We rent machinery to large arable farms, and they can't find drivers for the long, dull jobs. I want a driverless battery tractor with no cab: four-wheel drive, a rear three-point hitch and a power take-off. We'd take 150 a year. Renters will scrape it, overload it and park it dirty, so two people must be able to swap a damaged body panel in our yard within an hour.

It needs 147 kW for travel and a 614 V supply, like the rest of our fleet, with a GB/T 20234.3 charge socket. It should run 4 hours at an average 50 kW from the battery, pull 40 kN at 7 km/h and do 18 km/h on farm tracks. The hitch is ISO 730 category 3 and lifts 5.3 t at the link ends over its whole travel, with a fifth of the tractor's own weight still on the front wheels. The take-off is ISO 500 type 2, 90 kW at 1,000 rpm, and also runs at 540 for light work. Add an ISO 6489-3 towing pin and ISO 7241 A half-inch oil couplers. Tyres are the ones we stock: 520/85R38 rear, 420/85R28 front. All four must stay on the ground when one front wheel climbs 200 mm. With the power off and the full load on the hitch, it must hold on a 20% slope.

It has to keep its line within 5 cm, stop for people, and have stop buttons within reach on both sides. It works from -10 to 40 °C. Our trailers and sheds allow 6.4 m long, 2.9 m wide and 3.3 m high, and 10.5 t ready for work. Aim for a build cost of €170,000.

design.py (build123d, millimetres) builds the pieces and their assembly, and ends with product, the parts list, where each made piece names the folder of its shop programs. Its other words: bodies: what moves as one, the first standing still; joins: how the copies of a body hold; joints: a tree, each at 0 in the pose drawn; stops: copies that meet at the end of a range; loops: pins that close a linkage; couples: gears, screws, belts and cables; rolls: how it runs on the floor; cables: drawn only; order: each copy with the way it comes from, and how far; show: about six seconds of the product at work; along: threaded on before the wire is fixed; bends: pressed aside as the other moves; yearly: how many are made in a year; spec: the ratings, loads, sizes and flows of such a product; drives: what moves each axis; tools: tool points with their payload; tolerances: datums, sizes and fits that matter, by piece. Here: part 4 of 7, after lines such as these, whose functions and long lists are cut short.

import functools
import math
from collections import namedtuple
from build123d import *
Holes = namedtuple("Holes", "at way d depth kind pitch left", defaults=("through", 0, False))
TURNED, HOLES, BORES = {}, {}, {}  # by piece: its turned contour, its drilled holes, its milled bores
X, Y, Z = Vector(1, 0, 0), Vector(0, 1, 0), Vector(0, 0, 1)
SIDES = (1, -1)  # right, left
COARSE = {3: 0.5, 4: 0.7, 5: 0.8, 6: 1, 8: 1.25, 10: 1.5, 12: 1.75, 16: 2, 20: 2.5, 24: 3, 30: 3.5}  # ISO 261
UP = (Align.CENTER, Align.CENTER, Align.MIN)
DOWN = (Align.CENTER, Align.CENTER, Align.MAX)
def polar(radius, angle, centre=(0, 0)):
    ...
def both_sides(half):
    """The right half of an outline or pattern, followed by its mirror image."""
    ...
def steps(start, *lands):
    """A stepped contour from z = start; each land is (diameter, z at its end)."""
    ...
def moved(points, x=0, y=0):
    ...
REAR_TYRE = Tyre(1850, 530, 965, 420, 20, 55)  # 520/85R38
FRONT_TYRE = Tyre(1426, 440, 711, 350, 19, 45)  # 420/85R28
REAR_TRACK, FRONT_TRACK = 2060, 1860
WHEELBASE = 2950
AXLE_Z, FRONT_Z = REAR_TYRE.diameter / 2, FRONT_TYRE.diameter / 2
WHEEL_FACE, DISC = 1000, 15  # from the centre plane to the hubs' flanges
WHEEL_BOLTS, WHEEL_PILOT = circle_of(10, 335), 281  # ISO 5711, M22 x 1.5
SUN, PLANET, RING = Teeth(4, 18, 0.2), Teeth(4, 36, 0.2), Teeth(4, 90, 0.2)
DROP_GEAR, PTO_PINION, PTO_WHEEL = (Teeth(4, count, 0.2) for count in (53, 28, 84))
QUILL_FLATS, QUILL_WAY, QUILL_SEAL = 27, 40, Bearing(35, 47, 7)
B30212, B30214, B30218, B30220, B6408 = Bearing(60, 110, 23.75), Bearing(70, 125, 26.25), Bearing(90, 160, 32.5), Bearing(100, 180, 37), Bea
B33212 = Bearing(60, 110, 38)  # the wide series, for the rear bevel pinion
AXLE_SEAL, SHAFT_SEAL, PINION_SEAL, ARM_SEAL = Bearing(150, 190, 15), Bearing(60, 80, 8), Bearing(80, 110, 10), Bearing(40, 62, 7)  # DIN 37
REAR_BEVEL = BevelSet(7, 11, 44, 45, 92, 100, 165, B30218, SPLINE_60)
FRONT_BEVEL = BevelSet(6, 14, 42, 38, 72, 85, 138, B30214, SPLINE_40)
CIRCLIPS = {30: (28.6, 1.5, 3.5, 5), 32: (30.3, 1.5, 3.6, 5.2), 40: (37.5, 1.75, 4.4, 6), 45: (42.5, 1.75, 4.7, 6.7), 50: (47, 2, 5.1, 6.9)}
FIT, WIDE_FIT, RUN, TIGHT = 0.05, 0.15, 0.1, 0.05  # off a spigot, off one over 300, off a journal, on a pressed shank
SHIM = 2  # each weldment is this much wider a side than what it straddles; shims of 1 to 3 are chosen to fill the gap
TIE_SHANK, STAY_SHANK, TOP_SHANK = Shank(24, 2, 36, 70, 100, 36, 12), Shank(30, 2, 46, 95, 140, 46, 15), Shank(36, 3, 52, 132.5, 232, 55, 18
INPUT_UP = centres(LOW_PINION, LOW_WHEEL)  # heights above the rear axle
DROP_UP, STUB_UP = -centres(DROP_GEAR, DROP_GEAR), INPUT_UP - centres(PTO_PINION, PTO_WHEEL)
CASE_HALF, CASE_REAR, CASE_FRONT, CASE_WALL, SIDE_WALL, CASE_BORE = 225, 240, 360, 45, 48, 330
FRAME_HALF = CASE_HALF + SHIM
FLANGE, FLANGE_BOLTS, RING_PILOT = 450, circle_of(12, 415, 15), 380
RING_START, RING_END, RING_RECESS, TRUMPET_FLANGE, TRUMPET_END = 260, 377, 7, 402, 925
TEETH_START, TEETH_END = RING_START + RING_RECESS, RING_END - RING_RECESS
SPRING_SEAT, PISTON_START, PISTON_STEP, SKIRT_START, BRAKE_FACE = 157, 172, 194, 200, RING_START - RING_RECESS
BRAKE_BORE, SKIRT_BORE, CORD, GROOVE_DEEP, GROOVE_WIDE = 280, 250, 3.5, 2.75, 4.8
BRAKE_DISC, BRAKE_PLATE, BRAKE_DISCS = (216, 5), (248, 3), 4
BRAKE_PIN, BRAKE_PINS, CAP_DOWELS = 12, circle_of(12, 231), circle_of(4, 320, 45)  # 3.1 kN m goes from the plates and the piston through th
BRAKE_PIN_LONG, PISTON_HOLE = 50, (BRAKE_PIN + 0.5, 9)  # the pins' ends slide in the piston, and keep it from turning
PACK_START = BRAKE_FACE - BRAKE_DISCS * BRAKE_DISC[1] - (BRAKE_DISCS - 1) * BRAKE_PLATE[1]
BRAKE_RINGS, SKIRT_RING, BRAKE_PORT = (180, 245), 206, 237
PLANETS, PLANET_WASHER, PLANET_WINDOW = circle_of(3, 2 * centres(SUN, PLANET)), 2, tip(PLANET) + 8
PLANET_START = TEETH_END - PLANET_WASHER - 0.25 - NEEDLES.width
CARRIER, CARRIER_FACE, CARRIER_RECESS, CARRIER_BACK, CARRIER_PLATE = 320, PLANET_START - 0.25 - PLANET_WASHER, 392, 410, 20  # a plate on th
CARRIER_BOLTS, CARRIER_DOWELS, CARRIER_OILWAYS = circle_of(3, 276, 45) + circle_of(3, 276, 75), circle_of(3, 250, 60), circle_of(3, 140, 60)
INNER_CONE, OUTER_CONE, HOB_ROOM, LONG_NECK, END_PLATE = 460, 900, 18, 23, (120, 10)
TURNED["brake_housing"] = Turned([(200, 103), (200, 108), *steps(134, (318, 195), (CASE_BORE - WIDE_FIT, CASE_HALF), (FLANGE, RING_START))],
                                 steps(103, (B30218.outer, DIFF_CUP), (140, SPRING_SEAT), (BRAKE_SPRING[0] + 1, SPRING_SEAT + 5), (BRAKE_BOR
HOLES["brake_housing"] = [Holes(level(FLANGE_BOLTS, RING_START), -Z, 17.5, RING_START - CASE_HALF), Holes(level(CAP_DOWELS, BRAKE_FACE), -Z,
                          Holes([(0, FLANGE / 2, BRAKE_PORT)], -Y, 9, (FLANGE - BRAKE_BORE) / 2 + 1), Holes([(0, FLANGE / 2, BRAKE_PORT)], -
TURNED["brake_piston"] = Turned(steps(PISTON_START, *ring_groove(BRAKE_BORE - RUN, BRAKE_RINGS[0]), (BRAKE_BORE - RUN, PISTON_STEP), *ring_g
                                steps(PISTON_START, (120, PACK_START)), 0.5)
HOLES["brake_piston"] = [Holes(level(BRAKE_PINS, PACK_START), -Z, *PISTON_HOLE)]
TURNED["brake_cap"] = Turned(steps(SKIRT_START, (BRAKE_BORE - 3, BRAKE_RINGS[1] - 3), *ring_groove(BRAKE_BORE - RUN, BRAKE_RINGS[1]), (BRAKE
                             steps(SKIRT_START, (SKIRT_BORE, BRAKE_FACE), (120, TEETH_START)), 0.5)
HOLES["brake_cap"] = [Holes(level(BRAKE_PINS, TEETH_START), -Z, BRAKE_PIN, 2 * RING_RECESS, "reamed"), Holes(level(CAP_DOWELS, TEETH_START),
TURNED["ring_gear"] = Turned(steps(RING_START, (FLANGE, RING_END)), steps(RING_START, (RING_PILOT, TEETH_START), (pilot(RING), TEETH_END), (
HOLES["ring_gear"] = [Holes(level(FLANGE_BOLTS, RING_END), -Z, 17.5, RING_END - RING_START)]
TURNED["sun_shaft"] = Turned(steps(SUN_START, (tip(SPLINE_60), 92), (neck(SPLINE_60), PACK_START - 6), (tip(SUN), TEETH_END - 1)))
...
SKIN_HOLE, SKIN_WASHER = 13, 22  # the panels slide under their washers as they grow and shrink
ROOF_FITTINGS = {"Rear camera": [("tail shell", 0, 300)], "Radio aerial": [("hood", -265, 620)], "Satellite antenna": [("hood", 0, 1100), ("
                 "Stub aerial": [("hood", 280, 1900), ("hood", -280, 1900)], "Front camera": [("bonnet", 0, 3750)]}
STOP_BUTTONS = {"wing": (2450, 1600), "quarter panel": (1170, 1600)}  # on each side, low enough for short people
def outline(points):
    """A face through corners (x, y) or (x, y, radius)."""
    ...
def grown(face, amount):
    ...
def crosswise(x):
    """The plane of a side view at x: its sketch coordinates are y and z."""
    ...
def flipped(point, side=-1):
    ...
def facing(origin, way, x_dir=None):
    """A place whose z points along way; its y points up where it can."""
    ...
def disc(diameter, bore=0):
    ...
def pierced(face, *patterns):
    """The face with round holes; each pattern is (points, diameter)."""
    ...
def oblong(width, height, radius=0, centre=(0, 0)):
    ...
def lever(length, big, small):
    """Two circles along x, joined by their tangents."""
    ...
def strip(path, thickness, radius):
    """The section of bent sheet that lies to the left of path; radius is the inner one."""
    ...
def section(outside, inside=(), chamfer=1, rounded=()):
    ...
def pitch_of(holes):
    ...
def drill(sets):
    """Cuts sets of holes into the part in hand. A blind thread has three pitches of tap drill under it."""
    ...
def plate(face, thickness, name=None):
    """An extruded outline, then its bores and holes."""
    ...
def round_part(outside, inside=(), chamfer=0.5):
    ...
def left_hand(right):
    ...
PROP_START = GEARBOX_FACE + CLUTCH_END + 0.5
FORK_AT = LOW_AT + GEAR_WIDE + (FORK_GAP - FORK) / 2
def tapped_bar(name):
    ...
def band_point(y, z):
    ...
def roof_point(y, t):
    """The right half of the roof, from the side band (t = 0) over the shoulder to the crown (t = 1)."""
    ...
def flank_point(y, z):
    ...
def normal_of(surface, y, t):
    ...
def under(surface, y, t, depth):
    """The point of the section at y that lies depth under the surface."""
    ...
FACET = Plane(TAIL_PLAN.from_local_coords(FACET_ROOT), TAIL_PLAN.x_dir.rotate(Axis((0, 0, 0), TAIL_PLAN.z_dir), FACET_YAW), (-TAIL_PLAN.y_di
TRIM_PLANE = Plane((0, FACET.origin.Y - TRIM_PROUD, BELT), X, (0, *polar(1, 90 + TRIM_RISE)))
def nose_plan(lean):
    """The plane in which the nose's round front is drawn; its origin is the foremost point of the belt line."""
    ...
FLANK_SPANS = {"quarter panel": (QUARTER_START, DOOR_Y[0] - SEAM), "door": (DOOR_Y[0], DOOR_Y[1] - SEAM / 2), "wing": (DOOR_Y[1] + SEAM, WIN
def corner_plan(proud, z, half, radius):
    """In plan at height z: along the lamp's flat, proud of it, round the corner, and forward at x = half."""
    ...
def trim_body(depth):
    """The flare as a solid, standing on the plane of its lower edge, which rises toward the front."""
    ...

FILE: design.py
def trim_edge():
    """Where the flare meets the shell: start, corner and end."""
    rear_z, side_z = TRIM_CREASE + 2, TRIM_CREASE + 48
    (x0, y0), (x1, y1, radius), (_, y2), _ = corner_plan(2, rear_z, band_point(0, side_z).X + 3, TAIL_EDGE)
    seen = lambda x, y: tuple(TRIM_PLANE.to_local_coords(Vector(x, y, rear_z)))[:2]
    return seen(TRIM_START, y0 + (y1 - y0) * (TRIM_START - x0) / (x1 - x0)), (*seen(x1, y1), radius), seen(x1, 260)


def trim_outline():
    """What is kept of the formed flare: all that lies outside the shell."""
    start, corner, end = trim_edge()
    return outline([start, corner, end, (TRIM_HALF + 40, end[1]), (TRIM_HALF + 40, -40), (TRIM_START, -40)])


@functools.cache
def make_right_trim():
    with BuildPart() as trim:
        add(trim_body(0))
        extrude(trim_outline(), 300, mode=Mode.INTERSECT)
        add(trim_body(SKIN), mode=Mode.SUBTRACT)
    return trim.part


def make_left_trim():
    return left_hand(make_right_trim())

@functools.cache
def blister(kind, depth):
    """The lamp's surround or lens as a solid with drafted sides; it runs on below its rim, as it does on the tool."""
    shape, high = {"surround": (LAMP_OUTLINE, SURROUND_HIGH), "lens": (LENS_OUTLINE, LENS_HIGH)}[kind]
    draft = math.radians(12)
    with BuildPart() as body:
        loft([Pos(0, 0, z) * grown(outline(shape), -z * math.tan(draft) - depth / math.cos(draft)) for z in (-15, high - depth)], ruled=True)
        fillet(body.edges().group_by(Axis.Z)[-1], 8 - depth)
        for k in range(LEDS if kind == "lens" else 0):
            middle = Vector(LAMP_CENTRE[0] + LED_PITCH * (k - (LEDS - 1) / 2), sum(FLUTE_ENDS) / 2, high + FLUTE_HIGH - FLUTE_RADIUS)
            with BuildSketch(Plane(middle, Y, X)):
                SlotCenterToCenter(FLUTE_ENDS[1] - FLUTE_ENDS[0], 2 * (FLUTE_RADIUS - depth))
                split(bisect_by=Plane.XZ)
            revolve(axis=Axis(middle, Y))
    return body.part


def lens_window():
    return grown(outline(LENS_OUTLINE), -2)


@functools.cache
def make_right_lamp_surround():
    with BuildPart() as surround:
        add(blister("surround", 0))
        split(bisect_by=Plane.XY)
        add(blister("surround", LAMP_WALL), mode=Mode.SUBTRACT)
        extrude(lens_window(), LENS_HIGH, dir=Z, mode=Mode.SUBTRACT)
    return surround.part


def make_left_lamp_surround():
    return left_hand(make_right_lamp_surround())


@functools.cache
def make_right_lamp_lens():
    with BuildPart() as lens:
        add(blister("lens", 0))
        split(bisect_by=Plane.XY)
        add(blister("lens", LAMP_WALL), mode=Mode.SUBTRACT)
    return lens.part


def make_left_lamp_lens():
    return left_hand(make_right_lamp_lens())


def make_lamp_back():
    return plate(pierced(grown(outline(LAMP_OUTLINE), LAMP_LIP), ([LAMP_LEAD], 10)), LAMP_BACK, "lamp_back")


def make_lamp_board():
    return plate(pierced(oblong(*LAMP_BOARD), (LAMP_BOARD_HOLES, BOARD_HOLE)), BOARD[2])


def make_trim_block():
    return plate(oblong(*TRIM_BLOCK, 4), TRIM_PROUD - SKIN)


# ---- Places on the skin; z is the outward normal
def on_facet(side, u=0, v=0, out=0):
    return Plane(flipped(FACET.from_local_coords((u, v, out)), side), flipped(FACET.x_dir, side) * side, flipped(FACET.z_dir, side)).location


def on_surface(surface, y, t, side=1):
    return facing(flipped(surface(y, t), side), flipped(normal_of(surface, y, t), side))


def on_roof(x, y):
    low, high = 0, 1
    for _ in range(30):
        middle = (low + high) / 2
        low, high = (middle, high) if roof_point(y, middle).X > abs(x) else (low, middle)
    return on_surface(roof_point, y, high, 1 if x >= 0 else -1)


def on_nose(x, z):
    plan, ahead = nose_plan(-CHIN_LEAN), math.sqrt(NOSE_RADIUS ** 2 - x ** 2)
    return facing(plan.from_local_coords((x, ahead - NOSE_RADIUS, z - BELT)), plan.x_dir * x + plan.y_dir * ahead)


def fixing(panel, y, face, way, side=1):
    """Where a screw goes through the panel, so that its tab stands on the plate's face."""
    if not way:
        return on_surface(flank_point, y, face - SKIRT_DROP, side) * Rot(0, 0, 90 * side)
    surface, z = band_point if (face, way) == OVER else flank_point, face + way * TAB_REACH
    for _ in range(4):
        place = on_surface(surface, y, z, side) * Rot(0, 0, 90 - 90 * way)
        z += face - way * min(way * (place * Pos(0, -TAB_REACH, -SKIN - PAD[1] - back)).position.Z for back in (0, TAB[2]))
    return place


def fixings(panels, sides=SIDES):
    return [fixing(panel, *at, side) for side in sides for panel in panels for at in FIXINGS[panel]]


def skirt_places(panel, side=1):
    """The stays stand upright and square to the skin, each just ahead of its tab."""
    tabs = [Plane(fixing(panel, *at, side) * Pos(0, -TAB_REACH - SKIRT / 2)) for at in FIXINGS[panel] if not at[2]]
    return [facing(tab.origin, tab.y_dir * side) * Pos(0, 0, -SKIRT / 2) for tab in tabs]


def slotted(face, panel):
    """A plate with the slots that the panel's stays pass through."""
    corners = [(SKIRT_POST[0] - 0.2, -0.2), (SKIRT_POST[1] + 0.2, -0.2), (SKIRT_POST[1] + 0.2, SKIRT + 0.2), (SKIRT_POST[0] - 0.2, SKIRT + 0.2)]
    return (face - [outline([tuple((place * Pos(u, 0, w)).position)[:2] for u, w in corners]) for place in skirt_places(panel)]).face()


def skin_holes(panel):
    places = [(place, SKIN_HOLE) for place in fixings([panel], (1,) if panel in FLANK_SPANS else SIDES)]
    places += [(on_roof(x, y), STUD + 0.5) for spots in ROOF_FITTINGS.values() for on, x, y in spots if on == panel]
    places += {"tail shell": [(on_facet(s, *at), d) for s in SIDES for pattern, d in ((LAMP_SCREWS, 5.5), ([LAMP_LEAD], 10)) for at in pattern],
               **{name: [(on_surface(flank_point, *at), STUD + 0.5)] for name, at in STOP_BUTTONS.items()}, "door": [(on_surface(flank_point, *HANDLE_AT), STUD + 0.5)],
               "nose panel": [(on_nose(*at), STUD + 0.5) for at in both_sides([HEADLAMP_AT])]}.get(panel, [])
    return [Holes([tuple(place.position)], -Plane(place).z_dir, d, SKIN + 1) for place, d in places]


def studded(contour):
    """A round fitting on its stud."""
    with BuildPart() as fitting:
        revolve(Plane.XZ * outline([(0, -20), (STUD / 2, -20), (STUD / 2, 0), *[(p[0] / 2, *p[1:]) for p in contour], (0, contour[-1][1])]), Axis.Z)
    return fitting.part


def make_radio_aerial():
    return studded([(44, 0), (44, 14, 4), (30, 22), (30, 130, 4), (20, 140), (16, 465, 6)])


def make_stub_aerial():
    return studded([(40, 0), (40, 10, 3), (24, 16), (22, 190, 9)])


def make_satellite_antenna():
    return studded([(60, 0), (60, 22), (190, 32, 6), (190, 58, 14), (110, 90, 90)])


def make_camera():
    with BuildPart() as camera:
        add(studded([(50, 0), (50, 10), (66, 22, 8), (66, 80, 30)]))
        extrude(Plane.XZ * Pos(0, 44) * disc(34), 38)
        extrude(Plane.XZ.offset(35) * Pos(0, 44) * disc(24), 5, mode=Mode.SUBTRACT)
    return camera.part


def make_stop_button():
    return studded([(34, 0), (34, 12), (24, 12), (24, 22), (40, 22), (40, 36, 8)])


SPINDLE = SKIN_SEAL + CAM_DEPTH
HOLES["door_knob"] = [Holes([(0, 0, 0.3 - SPINDLE - CAM)], Z, 6, 14, "tapped")]


def make_door_latch():
    return round_part([*steps(-20, (STUD, 0), (44, 5)), (26, 8)], steps(-20, (14 + RUN, 8)))


def make_door_knob():
    with BuildPart() as knob:
        revolve(section([*steps(-SPINDLE, (18, -20 - RUN), (14, 8 + RUN), (22, 24)), (56, 28), (56, 38), (48, 42)], (), 0), Axis.Z)
        extrude(Pos(0, 0, -SPINDLE) * oblong(CAM_SQUARE, CAM_SQUARE), 0.3 - CAM)
        drill(HOLES["door_knob"])
    return knob.part


def make_headlamp():
    with BuildPart() as lamp:
        extrude(oblong(210, 84, 30), 36)
        fillet(lamp.edges().group_by(Axis.Z)[-1], 12)
        Cylinder(STUD / 2, 20, align=DOWN)
    return lamp.part


# ======== Body frame
def make_rear_panel():
    holes = (PANEL_SCREWS, 11), (moved(INLET_SCREWS, *INLET_AT), 6.6), ([INLET_AT], 82), ([BLANK_AT], BLANK_HOLE)
    return plate(pierced(outline(both_sides(PANEL_OUTLINE)), *holes), PANEL)


def make_blanking_plug():
    with BuildPart() as plug:
        Cylinder(BLANK_HOLE / 2 + 4, 5, align=UP)
        fillet(plug.edges().group_by(Axis.Z)[-1], 4)
        Cylinder(BLANK_HOLE / 2 + 0.2, PANEL + 5, align=DOWN)
        chamfer(plug.edges().group_by(Axis.Z)[0], 1)
    return plug.part


def make_charge_inlet():  # GB/T 20234.3, under a flap
    with BuildPart() as inlet:
        extrude(oblong(*INLET[:2], 14), INLET[2] - 10)
        extrude(oblong(INLET[0] - 24, INLET[1] - 24, 12), INLET[2])
        fillet(inlet.edges().group_by(Axis.Z)[-1], 5)
        Cylinder(40, 30, align=DOWN)
        drill(HOLES["charge_inlet"])
    return inlet.part


def hoop(name):
    x, foot, top = HOOPS[name]
    with BuildPart() as tube:
        for size, mode in ((POST, Mode.ADD), (POST - 2 * HOOP_WALL, Mode.SUBTRACT)):
            leg, crown = x + size / 2, top - (POST - size) / 2
            extrude(Plane.XZ * strip([(leg, foot), (leg, crown), (-leg, crown), (-leg, foot)], size, HOOP_BEND - size / 2), size / 2, both=True, mode=mode)
        drill(HOLES.get(name, ()))
    return tube.part


def make_rear_hoop():
    return hoop("rear_hoop")


def make_middle_hoop():
    return hoop("middle_hoop")


def make_nose_hoop():
    return hoop("nose_hoop")


def make_hoop_foot():
    return plate(pierced(oblong(*FOOT[:2], 6, (32 - FOOT[0] / 2, 0)), (FOOT_BOLTS, 13.5), ([(0, 0)], 12)), FOOT[2])


def skin_edge(start, end, z):
    """A plate's edge that follows the inside of the skin."""
    count = max(round((end - start) / 120), 1)
    return [tuple(under(flank_point, start + (end - start) * k / count, z, PLATE_INSET))[:2] for k in range(count + 1)]


def make_wheel_roof():
    return plate(outline([(WALL_X, -630), (1120, -500), *skin_edge(-460, BELT_SPLIT, BELT), (WALL_X, BELT_SPLIT)]), BELT_PLATE)


def make_belt_plate():
    back = NOSE_HOOP_Y - 45
    return plate(outline([(WALL_X, BELT_SPLIT), *skin_edge(BELT_SPLIT, 3790, BELT), (0, 3790), (0, back), (WALL_X, back, 80)]), BELT_PLATE, "belt_plate")


def make_inner_wall():
    outer = MUDGUARD_RADIUS + MUDGUARD
    low = polar(outer, MUDGUARD_ANGLES[0], (0, AXLE_Z))[1]
    with BuildPart() as wall:
        with BuildSketch():
            with Locations((0, AXLE_Z)):
                Circle(outer)
            add(outline([(PANEL_Y, low), (0, low), (0, BELT_Z), (PANEL_Y, BELT_Z)]))
            add(outline([(PANEL_Y, 1100), (200, 1100, 60), (420, low, 60), (outer, low), (outer, BELT_Z), (PANEL_Y, BELT_Z)]), mode=Mode.INTERSECT)
            with Locations(*POST_BOLTS):
                Circle(POST_ACCESS / 2, mode=Mode.SUBTRACT)
        extrude(amount=INNER_WALL)
    return wall.part


@functools.cache
def make_right_mudguard():
    (start, end), (low, high) = MUDGUARD_ANGLES, MUDGUARD_EDGE
    with BuildPart() as guard:
        revolve(Rot(start, 0, 0) * outline([(x, MUDGUARD_RADIUS + t) for x, t in ((WALL_X + INNER_WALL, 0), (high[0], 0), (high[0], MUDGUARD), (WALL_X + INNER_WALL, MUDGUARD))]), Axis.X, end - start)
        extrude(Plane.XZ * outline([low, (high[0] + 10, low[1]), (high[0] + 10, high[1]), high]), 1100, dir=Y, mode=Mode.SUBTRACT)
    return guard.part


def make_left_mudguard():
    return left_hand(make_right_mudguard())


def make_rear_tray():
    with BuildPart() as tray:
        extrude(crosswise(0) * strip(TRAY_PATH, TRAY, TRAY_RADIUS), WALL_X, both=True)
        drill(HOLES["rear_tray"])
    return tray.part


def make_radar_bracket():
    with BuildPart() as bracket:
        extrude(crosswise(0) * strip(RADAR_PATH, *RADAR_BRACKET[1:]), RADAR_BRACKET[0] / 2, both=True)
        drill(HOLES["radar_bracket"])
    return bracket.part


def make_catch_outrigger():
    y = HOOPS_Y[0]
    face = outline([(WALL_X, y - POST / 2), *skin_edge(y - POST / 2, y + 35, OUTRIGGER_Z), (CATCH_AT[0] + 10, y + 45, 20), (CATCH_AT[0] + 10, CATCH_AT[1] + 30, 8), (CATCH_AT[0] - 40, CATCH_AT[1] + 30, 8), (WALL_X, y + POST / 2)])
    return plate(slotted(face, "quarter panel"), OUTRIGGER, "catch_outrigger")


def make_hinge_outrigger():
    (x, y), post = DOOR_HINGE, HOOPS_Y[1]
    return plate(outline([(WALL_X, post - POST / 2), (WALL_X + 10, y - 18, 10), (x + 18, y - 18, 16), (x + 18, y + 18, 16), (x - 105, y + 18, 10), (x - 105, post + 26, 10), *skin_edge(post + 26, post + 82, OUTRIGGER_Z),
                          (WALL_X + 10, post + 82, 10), (WALL_X, post + POST / 2)]), OUTRIGGER, "hinge_outrigger")


def make_nose_outrigger():
    x, y = NOSE_POST_X + POST / 2, NOSE_HOOP_Y
    return plate(outline([(x, y - POST / 2), *skin_edge(y + 20, 3780, OUTRIGGER_Z), (x + 20, y + POST / 2), (x, y + POST / 2)]), OUTRIGGER)


def door_edge(z):
    return skin_edge(DOOR_Y[0] + 55, DOOR_HINGE[1] + 48, z)


def make_upper_door_rib():
    (x, y), edge = DOOR_HINGE, door_edge(RIBS_Z[1])
    return plate(pierced(outline([*edge, (x - 50, y + 48, 30), (x - 50, y - 160, 200), (x + 50, edge[0][1], 20)]), ([DOOR_HINGE], HINGE_TUBE + 0.3)), RIB)


def make_lower_door_rib():
    """Its curved slot takes the head of the stop screw."""
    (x, y), edge, out, catch = DOOR_HINGE, door_edge(RIBS_Z[0]), DOOR_STOP + 20, CATCH_AT[0] + CATCH[0] / 2
    face = outline([*edge, (x + 8, y + out, 10), (x - out, y + out, 85), (x - out, y - out, 100), (x + 15, CATCH_AT[1] + 80, 30), (catch, CATCH_AT[1] + 40), (catch, edge[0][1])])
    with BuildPart() as rib:
        with BuildSketch():
            add(slotted(pierced(face, ([DOOR_HINGE], HINGE_TUBE + 0.3)), "door"))
            SlotArc(Edge.make_three_point_arc(*[polar(DOOR_STOP, 180 - angle, DOOR_HINGE) for angle in (-2, DOOR_OPEN / 2, DOOR_OPEN - 0.3)]), 14, mode=Mode.SUBTRACT)
        extrude(amount=RIB)
    return rib.part


def make_skirt_stay():
    inner, outer = SKIRT_POST
    return plate(outline([(-45, -24, 10), (-15, -24), (-7.5, 24), (outer, SKIRT_DROP / 2), (outer, SKIRT_DROP), (inner, SKIRT_DROP), (inner, SKIRT_DROP / 2)]), SKIRT)


def make_latch_cam():
    return plate(lever(CAM_LONG - 10, 12, 10) - oblong(CAM_SQUARE + 0.3, CAM_SQUARE + 0.3), CAM)


def make_hinge_bar():
    return tapped_bar("hinge_bar")


def make_skin_tab():
    return plate(outline(both_sides([(TAB[0] / 2, -TAB_REACH), (TAB[0] / 2, TAB[1] - TAB_REACH, 10)])), TAB[2], "skin_tab")


def make_skin_pad():
    return plate(disc(PAD[0], 9), PAD[1])


def make_door_catch():
    return plate(pierced(oblong(*CATCH[:2], 3), (CATCH_SCREWS, 6.6)), CATCH[2])


# ======== Parts list: what each piece is, where its copies stand, and which body carries them
PIECES, PLACES, BODIES = {}, {}, {"frame": []}
HANDS = ("right", "left")
S235, S355, IRON, GEAR_STEEL, SHAFT_STEEL, C45, BRONZE = "mild steel S235", "structural steel S355", "ductile iron", "case-hardening steel 16MnCr5", "alloy steel 42CrMo4", "steel C45", "phosphor bronze"
CHASSIS, BLACK, BLUE, PALE, WHITE, ZINC, OILED, RUBBER = "#1c2029 paint", "#141518 paint", "#a9c4e2 paint", "#c9d9ea paint", "#e6e6e2 paint", "zinc steel", "steel", "black rubber"


def folder(name):
    return name.lower().replace(" ", "_")


def copies(name, *numbers):
    return [f"{name}-{k}" for k in numbers or range(1, len(PLACES[name]) + 1)]


def share(name, k, parts=2):
    """The k-th share of a piece's copies: 0 is the right side, 1 the left."""
    count = len(PLACES[name]) // parts
    return copies(name)[k * count:(k + 1) * count]


def thread(d, start, end, pitch=0, male=True, left=False):
    return {"male": male, "d": d, "pitch": pitch or COARSE[d], "from": [0, 0, start], "to": [0, 0, end], **({"left": True} if left else {})}


def listed(name, entry, places, bodies):
    tapped = [{"male": False, "d": h.d, "pitch": pitch_of(h), "from": list(at), "to": list(Vector(at) + h.way * h.depth), **({"left": True} if h.left else {})}
              for h in HOLES.get(folder(name), ()) if "tapped" in h.kind for at in h.at]
    PIECES[name], PLACES[name] = {**entry, **({"threads": tapped} if tapped else {})}, places
    bodies = [bodies] if isinstance(bodies, str) else bodies
    for k, body in enumerate(bodies):
        BODIES.setdefault(body, []).extend(share(name, k, len(bodies)))


def made(name, material, finish, places, bodies="frame", **more):
    listed(name, {"folder": folder(name), "material": material, "finish": finish, **more}, places, bodies)


def bought(name, what, kg, finish, places, bodies="frame", **more):
    listed(name, {"bought": what, "grams": round(1000 * kg), "finish": finish, "material": "rubber NBR" if finish == RUBBER else "steel", **more}, places, bodies)


def standard(name, what, places, bodies="frame", finish=ZINC):
    listed(name, {"bought": what, "finish": finish}, places, bodies)


def sided(body):
    return [f"{hand} {body}" for hand in HANDS]


OVER_END = Rot(180, 0, 0)


def on(frames, z=0, points=((0, 0),), turn=Location()):
    return [frame * Pos(x, y, z) * turn for frame in frames for x, y in points]


def tapers(name, size, seats, outer_bodies, inner_bodies, series=30200):
    """Taper roller bearings; each seat is (frame, z of the inner ring's back, the way its outer ring lies from there)."""
    places = [frame * Pos(0, 0, z + way * size.width) * (OVER_END if way > 0 else Location()) for frame, z, way in seats]
    what, kg = f"taper roller bearing {series + size.bore // 5}, {size.bore} x {size.outer} x {size.width}", 4.4e-6 * (size.outer ** 2 - size.bore ** 2) * size.width
    bought(name + " cup", what, 0.35 * kg, "ground steel", places, outer_bodies, material="bearing steel 100Cr6")
    bought(name + " cone", what, 0.65 * kg, "ground steel", places, inner_bodies, material="bearing steel 100Cr6")


def seals(name, size, places, bodies="frame"):
    bought(name, "rotary shaft seal {} x {} x {}, type AS, nbr".format(*size), size.outer * size.width / 14000, RUBBER, places, bodies)


def circlips(name, size, places, bodies="frame"):
    groove, thickness, *_ = CIRCLIPS[size]
    bought(name, f"shaft circlip DIN 471 {size} x {thickness}, groove {groove} x {thickness + (0.15 if thickness > 1.9 else 0.1):g}", size ** 2 / 260000, "blackened steel", places, bodies, material="spring steel")


def rod_ends(name, nut_name, what, kg, shank, places, bodies):
    """The eyes and lock nuts of turnbuckles; the places take a right-hand and a left-hand one in turn."""
    for left, suffix in ((False, ""), (True, " LH")):
        bought(name + suffix, what, kg, ZINC, places[left::2], bodies, threads=[thread(shank.d, shank.neck, shank.reach, shank.pitch, left=left)])
        bought(nut_name + suffix, f"thin nut ISO 8675 M{shank.d} x {shank.pitch}{suffix}", shank.d ** 3 / 230000, ZINC, on(places[left::2], shank.free - shank.nut, turn=Rot(0, 0, 30)), bodies,
               threads=[thread(shank.d, 0, shank.nut, shank.pitch, False, left)])


def dowels(name, d, length, places, bodies="frame"):
    bought(name, f"hardened dowel pin ISO {8734 if d < 20 else 8735} {d} m6 x {length}", 6.16e-6 * d * d * length, "ground steel", places, bodies, material="bearing steel 100Cr6")


def sphericals(name, size, at, race_bodies, ball_bodies):
    what, kg = f"spherical plain bearing GEH{size.bore}, {size.bore} x {size.outer}, maintenance-free", size.outer ** 3 / 900000
    bought(name + " race", what, 0.6 * kg, "blackened steel", outward(*at, LINK_X), race_bodies)
    bought(name + " ball", what, kg, "blackened steel", outward(*at, LINK_X), ball_bodies)

def rivet_thread(d):
    return thread(d, d - RIVET_NUTS[d][2], -RIVET_NUTS[d][2], male=False)


def pin_bolts(name, d, length, places, bodies):
    threaded = 2 * d + (6 if length < 125 else 12 if length < 200 else 25)
    bought(name, f"hexagon bolt ISO 4014 M{d} x {length}, 10.9", 6.1e-6 * d * d * (length + 1.2 * d), ZINC, places, bodies, threads=[thread(d, threaded - length, -length)])


def side_plates(x, thickness, point=(0, 0), angle=0):
    """A plate of the side view on each side, its inner face at x."""
    return [Plane((x if s > 0 else -x - thickness, *point), (0, *polar(1, angle)), X).location for s in SIDES]


def level_plates(z, thickness):
    """A level plate, and the same one turned over for the left side."""
    return [Pos(0, 0, z), Pos(0, 0, z + thickness) * Rot(0, 180, 0)]


def outward(y, z, x=0):
    return [facing((s * x, y, z), X * s) for s in SIDES]


def shaft(up, way=Y, y=0):
    """The frame of a lengthwise shaft; a tooth on its x points up."""
    return [facing((0, y, AXLE_Z + up), way, Z)]


def crown_turn(size, toward):
    """Turns a crown wheel into mesh with a pinion that has a tooth pointing up."""
    return Rot(0, 0, toward + 360 / size.crown * (0.5 + (size.pinion / 4 if toward == 0 else -size.pinion / 4)))


HERE = [Location()]
AXLE, FRONT_AXLE, HUBS = outward(0, AXLE_Z), outward(WHEELBASE, FRONT_Z), outward(WHEELBASE, FRONT_Z, KINGPIN_X)
AHEAD, ASTERN = [facing((0, 0, AXLE_Z), Y)], [facing((0, 0, AXLE_Z), -Y)]
MAIN, INPUT, DROP, QUILL = shaft(0), shaft(INPUT_UP), shaft(DROP_UP), shaft(INPUT_UP, -Y)
STUB = on(shaft(STUB_UP, -Y), turn=Rot(0, 0, 180 / PTO_WHEEL.count))
FRONT_PINION = shaft(DROP_UP, -Y, WHEELBASE)
REAR_WHEELS, FRONT_WHEELS, SUNS, KNUCKLES = sided("rear wheel"), sided("front wheel"), sided("sun"), sided("knuckle")
PLANET_BODIES = [f"{hand} planet {k + 1}" for hand in HANDS for k in range(len(PLANETS))]

# ---- Rear axle
REAR_SET, FRONT_SET = "spiral bevel reducer set 11/44 with limited-slip differential", "spiral bevel reducer set 14/42 with limited-slip differential"
BRAKES = [AXLE[0] * Rot(0, 0, -60), AXLE[1] * Rot(0, 0, 60)]  # both ports point forward and up
made("Centre housing", IRON, CHASSIS, [Pos(0, 0, AXLE_Z)])
bought("Rear differential", REAR_SET, 44, OILED, [AXLE[1] * crown_turn(REAR_BEVEL, 180)], "rear differential")
bought("Rear side gear", REAR_SET, 3, OILED, AXLE, SUNS)
bought("Pinion shaft", REAR_SET, 10.5, OILED, MAIN, "pinion shaft")
tapers("Differential", B30218, [(frame, REAR_BEVEL.shoulder, 1) for frame in AXLE], "frame", "rear differential")
made("Brake housing", IRON, CHASSIS, BRAKES)
bought("Brake spring", "disc spring DIN 2093 B 250, 250 x 127 x 10, free height 17, fitted 15, 52 kN", 2.9, "blackened steel", on(BRAKES, SPRING_SEAT), material="spring steel")
made("Brake piston", C45, OILED, BRAKES)
made("Brake cap", C45, OILED, BRAKES)
bought("Piston ring", "O-ring 274 x 3.5 NBR", 0.01, RUBBER, on(BRAKES, BRAKE_RINGS[0] + GROOVE_WIDE / 2))
bought("Cap ring", "O-ring 274 x 3.5 NBR", 0.01, RUBBER, on(BRAKES, BRAKE_RINGS[1] + GROOVE_WIDE / 2))
bought("Skirt ring", "O-ring 244 x 3.5 NBR", 0.01, RUBBER, on(BRAKES, SKIRT_RING + GROOVE_WIDE / 2))
PACK_PITCH = BRAKE_DISC[1] + BRAKE_PLATE[1]
bought("Brake disc", "wet brake friction disc 216 x 5, 18 teeth", 0.9, "bronze", [frame * Pos(0, 0, PACK_START + k * PACK_PITCH) for frame in AXLE for k in range(BRAKE_DISCS)], SUNS)
made("Brake plate", C45, OILED, [frame * Pos(0, 0, PACK_START + BRAKE_DISC[1] + k * PACK_PITCH) for frame in BRAKES for k in range(BRAKE_DISCS - 1)])
dowels("Brake pin", BRAKE_PIN, BRAKE_PIN_LONG, on(BRAKES, TEETH_START - BRAKE_PIN_LONG, BRAKE_PINS))
dowels("Cap dowel", BRAKE_PIN, 30, on(BRAKES, TEETH_START - 30, CAP_DOWELS))
bought("Brake union", "elbow union with taper stud M12 x 1.5, 250 bar", 0.05, ZINC, [frame * facing((0, FLANGE / 2, BRAKE_PORT), Y, Z) for frame in BRAKES], threads=[thread(12, 0, -8, 1.5)])
made("Sun shaft", GEAR_STEEL, OILED, AXLE, SUNS)
made("Ring gear", SHAFT_STEEL, CHASSIS, on(AXLE, turn=Rot(0, 0, 30)))
made("Planet", GEAR_STEEL, OILED, on(AXLE, PLANET_START + 0.25, PLANETS, Rot(0, 0, 180 / PLANET.count)), PLANET_BODIES)
bought("Planet bearing", "needle roller bearing 45 x 60 x 62", 0.42, "ground steel", PLACES["Planet"], PLANET_BODIES)
made("Planet pin", GEAR_STEEL, OILED, on(AXLE, 0, PLANETS), REAR_WHEELS)
circlips("Planet circlip", 45, on(AXLE, CARRIER_BACK + 0.05, PLANETS), REAR_WHEELS)
made("Carrier", IRON, OILED, AXLE, REAR_WHEELS)
made("Planet washer", BRONZE, "bronze", [place for frame in AXLE for z in (TEETH_END - PLANET_WASHER, CARRIER_FACE) for place in on([frame], z, PLANETS)], REAR_WHEELS)
made("Carrier plate", S355, OILED, on(AXLE, CARRIER_FACE - CARRIER_PLATE), REAR_WHEELS)
dowels("Carrier dowel", 20, 50, on(PLACES["Carrier plate"], 0, CARRIER_DOWELS), REAR_WHEELS)
standard("Carrier bolt", "ISO4017 M16x50", on(PLACES["Carrier plate"], 0, CARRIER_BOLTS, OVER_END), REAR_WHEELS, "blackened steel")
made("Trumpet", IRON, CHASSIS, AXLE)
standard("Trumpet bolt", "ISO4762 M16x200", on(AXLE, TRUMPET_FLANGE, FLANGE_BOLTS), finish="blackened steel")
tapers("Axle", B30220, [(frame, z, way) for frame in AXLE for z, way in ((INNER_CONE, 1), (OUTER_CONE, -1))], "frame", REAR_WHEELS)
seals("Axle seal", AXLE_SEAL, on(AXLE, TRUMPET_END - 2, turn=OVER_END))
made("Axle shaft", SHAFT_STEEL, OILED, AXLE, REAR_WHEELS)
made("Wheel hub", IRON, CHASSIS, AXLE, REAR_WHEELS)
ROCK_ENDS = outward(*ROCKSHAFT)
made("End plate", S355, ZINC, on(AXLE, CARRIER_RECESS, turn=OVER_END) + on(AXLE, WHEEL_FACE) + on(ROCK_ENDS, ARM_STOP), 2 * REAR_WHEELS + 2 * ["rockshaft"])
standard("End bolt", "ISO4017 M20x50", on(PLACES["End plate"], END_PLATE[1]), 2 * REAR_WHEELS + 2 * ["rockshaft"])

# ---- Wheels
for end, size, track, frames, bodies, code, kg in (("Rear", REAR_TYRE, REAR_TRACK, AXLE, REAR_WHEELS, "520/85R38", (215, 77)), ("Front", FRONT_TYRE, FRONT_TRACK, FRONT_AXLE, FRONT_WHEELS, "420/85R28", (115, 49))):
    middles = [frames[0] * Pos(0, 0, s * track / 2) for s in SIDES]
    bought(end + " tyre", f"tubeless tractor tyre {code}, R-1W", kg[0], RUBBER, middles, bodies, material="rubber NR")
    bought(end + " rim", f"rolled steel rim for {code}", kg[1], WHITE, middles, bodies, material=S235)
    made(end + " disc", S355, WHITE, on(frames, WHEEL_FACE), bodies)
bought("Wheel bolt", "flanged wheel bolt M22 x 1.5 x 45, 10.9", 0.33, ZINC, on(AXLE + FRONT_AXLE, WHEEL_FACE + DISC, WHEEL_BOLTS), REAR_WHEELS + FRONT_WHEELS, threads=[thread(22, 0, -45, 1.5)])

# ---- Gearbox and motors
TRAVEL_UNIT = "liquid-cooled permanent-magnet motor 600 V 147 kW, 640 N m (830 peak), 3000 rpm, hollow shaft, with resolver and winding sensors"
PTO_UNIT = "liquid-cooled permanent-magnet motor 600 V 110 kW, 350 N m (470 peak), 3000 rpm, with resolver and winding sensors"
SHIFT_UNIT = "hydraulic cylinder 30/20 x 114, flange mount, with a spring lock and a switch at each end of its stroke"
CLUTCH_UNIT = "sealed multi-plate clutch 1600 N m, spring-applied, released at 20 bar"
GEARBOX_FRONT = on(AHEAD, GEARBOX_FACE)
MOTORS = on(AHEAD, MOTOR_FACE, [(0, INPUT_UP)]) + on(AHEAD, MOTOR_FACE + TRAVEL_MOTOR[1], [(0, INPUT_UP)])
PIVOTS = [facing((0, WHEELBASE + s * BARREL_PAD, FRONT_Z), Y * s) for s in (-1, 1)]
made("Pinion cartridge", IRON, OILED, AHEAD)
tapers("Pinion", B33212, [(MAIN[0], REAR_BEVEL.head, 1), (MAIN[0], PINION_CONE, -1)], "frame", "pinion shaft", series=33200)
bought("Pinion nut", "shaft lock nut KM12, M60 x 2", 0.17, OILED, on(MAIN, PINION_CONE), "pinion shaft", threads=[thread(60, 0, 11, 2, False)])
standard("Pinion cartridge bolt", "ISO4762 M12x30", on(AHEAD, PINION_CONE, CARTRIDGE_BOLTS))
made("Range wheel", GEAR_STEEL, OILED, on(MAIN, LOW_AT), "range wheel")
made("Shift fork", C45, OILED, on(AHEAD, FORK_AT), "shift fork")
bought("Shift barrel", SHIFT_UNIT, 1.1, BLACK, on(GEARBOX_FRONT, 0, [SHIFTER_AT]))
bought("Shift rod", SHIFT_UNIT, 0.8, "chrome", PLACES["Shift barrel"], "shift fork", threads=[thread(16, FORK_AT - GEARBOX_FACE + FORK, FORK_AT - GEARBOX_FACE + 1)])
made("Input shaft", GEAR_STEEL, OILED, INPUT, "input shaft")
tapers("Input", B30212, [(INPUT[0], INPUT_CONES[0], -1), (INPUT[0], INPUT_CONES[1], 1)], "frame", "input shaft")
made("Drop gear", GEAR_STEEL, OILED, on(MAIN + DROP, DROP_AT), ["pinion shaft", "propeller shaft"])
circlips("Gear circlip", 50, on(MAIN, DROP_AT - 2.05), "pinion shaft")
bought("Nose bearing outer ring", "ball bearing 6408, 40 x 110 x 27", 0.6, "ground steel", on(MAIN, DROP_END))
bought("Nose bearing inner ring", "ball bearing 6408, 40 x 110 x 27", 0.6, "ground steel", on(MAIN, DROP_END), "pinion shaft")
made("Gearbox housing", IRON, CHASSIS, on(AHEAD, CASE_FRONT))
standard("Gearbox bolt", "ISO4762 M12x35", on(AHEAD, CASE_FRONT + TUB_LIP, GEARBOX_BOLTS))
made("Pivot cartridge", C45, CHASSIS, on(GEARBOX_FRONT, 0, [(0, DROP_UP)]) + PIVOTS[:1], ["frame", "front axle"])
standard("Cartridge bolt", "ISO4762 M12x30", on(PIVOTS, CARTRIDGE_FLANGE, CARTRIDGE_BOLTS), "front axle")
tapers("Drop", B30212, [(frame, z, way) for frame in PLACES["Pivot cartridge"] for z, way in zip(NOSE_CONES, SIDES)], ["frame", "front axle"], "propeller shaft")
seals("Drop seal", PINION_SEAL, on(PLACES["Pivot cartridge"], NOSE_END - 1, turn=OVER_END), ["frame", "front axle"])
made("Drop shaft", SHAFT_STEEL, OILED, DROP, "propeller shaft")
bought("Clutch case", CLUTCH_UNIT, 17, CHASSIS, PLACES["Pivot cartridge"][:1])
bought("Clutch rotor", CLUTCH_UNIT, 13, OILED, on(DROP, GEARBOX_FACE), "propeller shaft")
standard("Clutch bolt", "ISO4762 M12x120", on(PLACES["Clutch case"], CLUTCH_BELL, CARTRIDGE_BOLTS))
bought("Cardan shaft", "cardan shaft 2500 N m with two universal joints and a sliding spline", 19, CHASSIS, on(DROP, PROP_START), "propeller shaft")
made("Motor adapter", IRON, CHASSIS, on(GEARBOX_FRONT, 0, [(0, INPUT_UP)]))
standard("Adapter bolt", "ISO10642 M12x65", on(PLACES["Motor adapter"], ADAPTER - 6.06, ADAPTER_BOLTS))
seals("Input seal", SHAFT_SEAL, on(PLACES["Motor adapter"], SHAFT_SEAL.width + 1, turn=OVER_END))
bought("Travel motor", TRAVEL_UNIT, 128, "aluminium", MOTORS[:1], material="aluminium")
bought("Travel rotor", TRAVEL_UNIT, 62, OILED, on(INPUT, MOTOR_FACE), "input shaft")
bought("PTO motor", PTO_UNIT, 85, "aluminium", MOTORS[1:], material="aluminium")
bought("PTO rotor", PTO_UNIT, 45, OILED, on(INPUT, MOTOR_FACE + TRAVEL_MOTOR[1]), "quill")
standard("Motor bolt", "ISO4762 M12x35", on(MOTORS[:1], 18, MOTOR_BOLTS) + on(MOTORS[1:], 18, TANDEM_BOLTS))
MOUNTS = on(MOTORS[1:], PTO_MOTOR[1], MOTOR_FOOT_BOLTS)
bought("Mount bush", "rubber half of a two-piece isolator mount 44 x 47 for a 32 hole in 15 plate, 0.4 kN/mm radial a pair", 0.03, RUBBER, MOUNTS + on(MOUNTS, MOUNT_LONG, turn=OVER_END))
bought("Mount sleeve", "steel spacer sleeve 13 x 20 x 47", 0.067, ZINC, MOUNTS)
bought("Mount washer", "washer ISO 7094 M12, 13.5 x 44 x 4", 0.043, ZINC, on(MOUNTS, MOUNT_LONG))
standard("Bulkhead bolt", "ISO4017 M12x70", on(PLACES["Mount washer"], MOUNT_WASHER[2]))

# ---- Power take-off
PTO_BACK = on(ASTERN, PTO_FACE)
made("Quill shaft", SHAFT_STEEL, OILED, on(INPUT, QUILL_ENDS[0]), "quill")
made("Quill sleeve", SHAFT_STEEL, OILED, INPUT, "quill")
seals("Quill seal", QUILL_SEAL, on(INPUT, QUILL_SEAL_AT, turn=OVER_END), "input shaft")
made("PTO pinion", GEAR_STEEL, OILED, QUILL, "quill")
made("PTO wheel", GEAR_STEEL, OILED, STUB, "PTO")
made("PTO shaft", SHAFT_STEEL, "blackened steel", STUB, "PTO")
tapers("PTO", B30212, [(frame, z, -way) for frame in QUILL + STUB for z, way in zip(PTO_CONES, SIDES)], "frame", ["quill", "PTO"])
standard("Housing dowel", "ISO2338 8x30", [facing(Vector(at) + Z * AXLE_Z + way * 13, -way) for at, way in DOWELS], finish=OILED)
made("PTO housing", IRON, CHASSIS, on(ASTERN, CASE_REAR))
standard("PTO bolt", "ISO4762 M12x35", on(ASTERN, CASE_REAR + TUB_LIP, PTO_BOLTS))
made("Bearing cap", C45, CHASSIS, GEARBOX_FRONT + on(PTO_BACK, 0, [(0, INPUT_UP)]))
made("Seal cap", C45, CHASSIS, on(PTO_BACK, 0, [(0, STUB_UP)]))
seals("PTO seal", SHAFT_SEAL, on(PLACES["Seal cap"], CAP_FLANGE - 1, turn=OVER_END))
standard("Cap bolt", "ISO4017 M10x30", on(PLACES["Bearing cap"] + PLACES["Seal cap"], CAP_FLANGE, CAP_BOLTS) + on(PLACES["Shift barrel"], CAP_FLANGE, SHIFTER_BOLTS))
bought("Sensor", "Hall speed sensor M18 x 1.5, 24 V, gap up to 3 mm", 0.08, "stainless steel", on(PTO_BACK, 0, [PICKUP_AT]), threads=[thread(18, 0, -PICKUP_REACH, 1.5)])

# ---- Front axle and steering
WHEEL_END = "planetary hub reducer 6:1 with taper rollers, cassette seal and jointed drive shaft, 12 kN m"
STEER_UNIT, ROD_END = "double-rod hydraulic steering cylinder 70/40 x 280, 200 bar", "pair of rod ends M24 x 2, right-hand and left-hand, with wide balls, bore 24, 68 kN"
KINGPINS = [Pos(s * KINGPIN_X, WHEELBASE, FRONT_Z) * Rot(0, 0, 90 - 90 * s) for s in SIDES]
KINGPIN_HEADS = [frame * turn * Pos(0, 0, KNUCKLE_HIGH) for frame in KINGPINS for turn in (Location(), OVER_END)]
STEER_Y, STEER_Z, TIE_RODS = WHEELBASE + STEER_BALL[1], FRONT_Z + STEER_UP, sided("tie rod")
TIE_BALLS = [(s * x, STEER_Y, STEER_Z) for s in SIDES for x in (ROD_FORK, ROD_FORK + TIE_ROD)]
TIE_HOLDERS = ["steering rod", KNUCKLES[0], "steering rod", KNUCKLES[1]]
made("Front housing", IRON, CHASSIS, FRONT_AXLE[:1], "front axle")
bought("Front differential", FRONT_SET, 24, OILED, [FRONT_AXLE[1] * crown_turn(FRONT_BEVEL, 0)], "front differential")
bought("Front side gear", FRONT_SET, 1.2, OILED, FRONT_AXLE, sided("half shaft"))
bought("Front pinion", FRONT_SET, 6.5, OILED, FRONT_PINION, "propeller shaft", threads=[thread(60, BARREL_PAD + NOSE_CONES[1] - 3, BARREL_PAD + NOSE_END, 2)])
PIECES["Pinion shaft"]["threads"] = [thread(60, PINION_CONE - 3, LOW_AT - 0.5, 2)]
bought("Front pinion nut", "precision lock nut M60 x 2, ground outside", 0.35, OILED, on(PIVOTS[:1], NOSE_CONES[1]), "propeller shaft", threads=[thread(60, 0, NOSE_END - NOSE_CONES[1], 2, False)])
tapers("Front", B30214, [(frame, FRONT_BEVEL.shoulder, 1) for frame in FRONT_AXLE], "front axle", "front differential")
made("Axle arm", IRON, CHASSIS, FRONT_AXLE, "front axle")
seals("Arm seal", ARM_SEAL, on(FRONT_AXLE, ARM_END + ARM_SEAL.width, turn=OVER_END), "front axle")
standard("Arm bolt", "ISO4762 M12x35", [frame * Pos(s * x, y, ARM_FLANGE) for frame, s in zip(FRONT_AXLE, SIDES) for x, y in BARREL_BOLTS if (x, y) not in STEER_FEET], "front axle")
standard("Cylinder bolt", "ISO4762 M12x50", [frame * Pos(s * x, y, ARM_FLANGE + 15) for frame, s in zip(FRONT_AXLE, SIDES) for x, y in STEER_FEET], "front axle")
made("Pivot trunnion", C45, CHASSIS, PIVOTS[1:], "front axle")
made("Pivot bush", BRONZE, "bronze", on(PIVOTS, JOURNAL_START))
made("Pivot block", S355, CHASSIS, on(PIVOTS, JOURNAL_START + PIVOT_COLLAR + PIVOT_BLOCK, turn=Rot(0, 180, 0)))
standard("Pivot bolt", "ISO4762 M20x80", [Pos(x, WHEELBASE + y, SADDLE_Z - PIVOT_FOOT[1]) * OVER_END for x, y, _ in HOLES["saddle"][0].at])
made("Yoke", S355, CHASSIS, KINGPINS, "front axle")

standard("Yoke bolt", "ISO4762 M20x45", on(FRONT_AXLE, ARM_END - 22, YOKE_BOLTS, OVER_END), "front axle")
bought("Kingpin bush", "wrapped composite bush 45 x 50 x 45", 0.13, "bronze", on(KINGPIN_HEADS, YOKE_GAP + 1 - KNUCKLE_HIGH), "front axle")
made("Thrust washer", BRONZE, "bronze", on(KINGPIN_HEADS, KNUCKLE_GAP - THRUST_WASHER - KNUCKLE_HIGH), KNUCKLES)
made("Knuckle", S355, CHASSIS, KINGPINS, KNUCKLES)
made("Kingpin", SHAFT_STEEL, ZINC, KINGPIN_HEADS, KNUCKLES)
standard("Kingpin bolt", "ISO4762 M10x30", on(KINGPIN_HEADS, KINGPIN_HEAD, KINGPIN_BOLTS), KNUCKLES)
bought("Steering sensor", "gyroscopic wheel angle sensor 24 V, CAN, 0.01 degree, M10 stud", 0.12, "black plastic", on(KINGPIN_HEADS[:1], KINGPIN_HEAD), KNUCKLES[0], threads=[thread(10, 0, -10)])
made("Steering arm", S355, CHASSIS, [Pos(s * KINGPIN_X, WHEELBASE) * place for s, place in zip(SIDES, level_plates(FRONT_Z + KNUCKLE_HIGH, STEER_ARM))], KNUCKLES)
made("Clevis lug", S355, CHASSIS, [Pos(at) * Rot(0, 0, 90 - s * (90 - CLEVIS_TURN)) * Pos(0, CLEVIS_WIDE / 2, ROD_END_BALL / 2) * Rot(90, 0, 0) for at, s in zip(TIE_BALLS[1::2], SIDES)], KNUCKLES)
standard("Steering arm bolt", "ISO4017 M20x45", [frame * Pos(x, s * y, KNUCKLE_HIGH + STEER_ARM) for frame, s in zip(KINGPINS, SIDES) for x, y in STEER_ARM_BOLTS], KNUCKLES)
bought("Hub spindle", WHEEL_END, 28, CHASSIS, HUBS, KNUCKLES)
bought("Hub drum", WHEEL_END, 52, CHASSIS, HUBS, FRONT_WHEELS)
bought("Hub sun", WHEEL_END, 7, OILED, HUBS, sided("hub sun"))
bought("Half shaft", WHEEL_END, 8, OILED, FRONT_AXLE, sided("half shaft"))
standard("Hub bolt", "ISO4762 M20x70", on(HUBS, KNUCKLE_WEB[0], HUB_BOLTS, OVER_END), KNUCKLES)
bought("Steering barrel", STEER_UNIT, 11, BLACK, FRONT_AXLE[:1], "front axle")
bought("Steering rod", STEER_UNIT, 10, "chrome", outward(STEER_Y, STEER_Z)[:1], "steering rod")
made("Tie rod", C45, ZINC, outward(STEER_Y, STEER_Z, ROD_FORK + TIE_ROD / 2), TIE_RODS)
rod_ends("Tie rod end", "Tie lock nut", ROD_END, 0.5, TIE_SHANK, [facing(at, X * s, Z) for at, s in zip(TIE_BALLS, (1, -1, -1, 1))], TIE_RODS)
bought("Tie rod ball", ROD_END, 0.15, "chrome", [Pos(at) for at in TIE_BALLS], TIE_HOLDERS)
pin_bolts("Tie bolt", 24, 110, [Pos(at) * Pos(0, 0, ROD_END_BALL / 2 + over) for at, over in zip(TIE_BALLS, 2 * (14, STEER_ARM))], TIE_HOLDERS)
standard("Tie nut", "ISO7040 M24", [Pos(at) * OVER_END * Pos(0, 0, ROD_END_BALL / 2 + below) for at, below in zip(TIE_BALLS, 2 * (14, CLEVIS))], TIE_HOLDERS)

# ---- Hitch
RAM_UNIT = "single-acting hydraulic cylinder 100/50 x 190, eye ends, 200 bar, vented, with load-holding valve and stroke sensor"
LINKS, LIFT_RODS = sided("lower link"), sided("lift rod")
RODS = [facing((s * LINK_X, *ROD_FOOT), Vector(0, *ARM_TIP) - Vector(0, *ROD_FOOT), X) for s in SIDES]
RAMS = [facing((s * LINK_X, *RAM_FOOT), Vector(0, *RAM_HEAD) - Vector(0, *RAM_FOOT), X) for s in SIDES]
SWIVEL_PIN = tuple((RODS[0] * Pos(0, 0, LIFT_ROD - SWIVEL)).position)[1:]
STAY_ENDS = [(Vector(s * STAY_X[0], *LINK_PIVOT), Vector(s * STAY_X[1], *STAY_FOOT)) for s in SIDES]
STAY_HOLDERS = ["frame", LINKS[0], "frame", LINKS[1]]
STAY_END = "pair of rod ends M30 x 2, right-hand and left-hand, with wide balls, bore 30, 170 kN"
BEAM = [facing((0, BEAM_Y, 0), -Y)]
TOP = [Pos(0, TOP_PIVOT[0], TOP_PIVOT[1] + TOP_LINK / 2)]
made("Hitch plate", S355, CHASSIS, side_plates(FRAME_HALF, HITCH_PLATE))
made("Rock tube", S355, CHASSIS, ROCK_ENDS[:1])
made("Hitch beam", S355, CHASSIS, on(BEAM, -HITCH_PLATE))
made("Top lug", S355, CHASSIS, side_plates(ARM_GAP / 2, TOP_LUG, TOP_PIVOT))
made("Anchor pin", SHAFT_STEEL, CHASSIS, outward(*LINK_PIVOT, HITCH_HALF))
made("Ram rib", S355, CHASSIS, [facing((0, RAM_RIB_Y + HITCH_PLATE, 0), -Y), facing((0, RAM_RIB_Y, 0), Y)])
made("Ram cheek", S355, CHASSIS, [place for x in RAM_CHEEKS_X for place in side_plates(x, HITCH_PLATE, RAM_FOOT)])
made("Ram pin", SHAFT_STEEL, ZINC, [place * Rot(0, 0, -90 * s) for place, s in zip(outward(*RAM_FOOT, RAM_SEAT), SIDES)])
circlips("Ram circlip", RAM_PIN, outward(*RAM_FOOT, FRAME_HALF - 2.55))
made("Hitch shim", S235, ZINC, [place for z in HITCH_ROWS for place in side_plates(CASE_HALF, SHIM, (0, AXLE_Z + z))])
dowels("Hitch dowel", SHEAR_DOWEL, 60, [place for y, z in HITCH_DOWELS for place in outward(y, AXLE_Z + z, CASE_HALF - SHEAR_DOWEL_DEEP)])
standard("Hitch bolt", "ISO4017 M20x60", [place for y, z in HITCH_BOLTS for place in outward(y, AXLE_Z + z, HITCH_HALF)], finish="blackened steel")
made("End washer", S355, ZINC, on(PLACES["Anchor pin"], ANCHOR_SHOULDER + LINK_JOINT.width) + on(DROP, DROP_AT, turn=OVER_END), 2 * ["frame"] + ["propeller shaft"])
standard("Washer bolt", "ISO4017 M16x30", on(PLACES["End washer"], END_WASHER[1]), 2 * ["frame"] + ["propeller shaft"])
made("Rock bush", BRONZE, "bronze", on(ROCK_ENDS, HITCH_HALF))
made("Rockshaft", SHAFT_STEEL, OILED, ROCK_ENDS[:1], "rockshaft")
made("Arm hub", S355, CHASSIS, on(ROCK_ENDS, ARM_START), "rockshaft")
made("Lift arm", S355, CHASSIS, [place for x in (ARM_START, ARM_STOP - ARM_PLATE) for place in side_plates(x, ARM_PLATE, ROCKSHAFT, 180 - ARM_ANGLE)], "rockshaft")
made("Arm pin", SHAFT_STEEL, ZINC, [place * Rot(0, 0, -s * (90 + ARM_ANGLE)) for at in (RAM_HEAD, ARM_TIP) for place, s in zip(outward(*at, ARM_STOP), SIDES)], "rockshaft")
circlips("Arm circlip", 40, on(PLACES["Arm pin"], -ARM_WIDE - 2.3), "rockshaft")
bought("Ram barrel", RAM_UNIT, 12.5, CHASSIS, RAMS, sided("ram barrel"))
bought("Ram rod", RAM_UNIT, 9, "chrome", RAMS, sided("ram rod"))
made("Swivel link", S355, ZINC, [frame * Pos(-SWIVEL_THICK / 2, 0, LIFT_ROD) * Rot(0, 90, 0) for frame in RODS], LIFT_RODS)
made("Upper fork", S355, ZINC, on(RODS, LIFT_ROD - SWIVEL, turn=Rot(-90, 0, 0)), LIFT_RODS)
pin_bolts("Fork bolt", 24, 140, outward(*SWIVEL_PIN, LINK_X + UPPER_FORK.wide / 2), LIFT_RODS)
bought("Fork spacer", "spacer ring 25 x 44 x 10 with shims DIN 988", 0.08, ZINC, [frame * Pos(0, 0, z) for frame in outward(*SWIVEL_PIN, LINK_X) for z in (SWIVEL_THICK / 2, -UPPER_FORK.gap / 2)], LIFT_RODS)
standard("Fork nut", "ISO7040 M24", on(PLACES["Fork bolt"], -UPPER_FORK.wide, turn=OVER_END), LIFT_RODS)
ROD_LONG = TURNED["lift_rod"].outside[-1][1]
made("Lift rod", C45, ZINC, on(RODS, ROD_ENDS[0]), LIFT_RODS, threads=[thread(ROD_THREAD[0], a, b, ROD_THREAD[1]) for a, b in ((0, ROD_THREADED), (ROD_LONG, ROD_LONG - ROD_THREADED))])
bought("Rod lock nut", "thin nut ISO 8675 M36 x 3", 0.2, ZINC, [rod * Pos(0, 0, z) for rod in RODS for z in (LOWER_FORK.long, LIFT_ROD - SWIVEL - UPPER_FORK.long - 18)], LIFT_RODS, threads=[thread(36, 0, 18, 3, False)])
made("Lower fork", S355, ZINC, on(RODS, turn=Rot(90, 0, 0)), LIFT_RODS)
made("Rod pin", SHAFT_STEEL, ZINC, [frame * facing((s * LOWER_FORK.wide / 2, 0, 0), X * s) for frame, s in zip(RODS, SIDES)], LIFT_RODS)
circlips("Rod circlip", 30, on(PLACES["Rod pin"], -LOWER_FORK.wide - 2.1), LIFT_RODS)
standard("Keeper screw", "ISO4762 M6x16", [place for name, d in (("Arm pin", ARM_PIN), ("Rod pin", ROD_PIN), ("Ram pin", RAM_PIN)) for place in on(PLACES[name], PIN_HEAD, [(0, keeper(d))])],
         4 * ["rockshaft"] + LIFT_RODS + 2 * ["frame"])
made("Lower link", S355, "#5a5e66 paint", side_plates(LINK_X - LINK_THICK / 2, LINK_THICK, LINK_PIVOT, 180 - LINK_ANGLE), LINKS)
sphericals("Link joint", LINK_JOINT, LINK_PIVOT, LINKS, "frame")
sphericals("Rod joint", ROD_JOINT, ROD_FOOT, LINKS, LIFT_RODS)
sphericals("Swivel joint", SWIVEL_JOINT, ARM_TIP, LIFT_RODS, "rockshaft")
bought("Hitch ball", "weld-in lower link ball joint, category 3, bore 37.4", 0.8, OILED, outward(*HITCH_POINT, LINK_X), LINKS)
made("Stay tube", C45, CHASSIS, [facing((a + b) / 2, b - a) for a, b in STAY_ENDS], LINKS)
rod_ends("Stay end", "Stay lock nut", STAY_END, 1.1, STAY_SHANK, [facing(a, b - a, (b - a).cross(X).cross(b - a)) for ends in STAY_ENDS for a, b in (ends, ends[::-1])], LINKS)

bought("Stay ball", STAY_END, 0.4, "chrome", [facing(at, X * s) for ends, s in zip(STAY_ENDS, SIDES) for at in ends], STAY_HOLDERS)
made("Stay lug", S355, CHASSIS, [facing(at, X.cross(post) * s, post) * Pos(0, STAY_BALL / 2, -CLEVIS_WIDE / 2)
                                 for ends, s in zip(STAY_ENDS, SIDES) for at, post in zip(ends, (Y, Vector(0, *polar(1, 180 - LINK_ANGLE))))], STAY_HOLDERS)
pin_bolts("Stay bolt", 30, 160, on(PLACES["Stay ball"], STAY_BALL / 2 + STAY_LUG), STAY_HOLDERS)
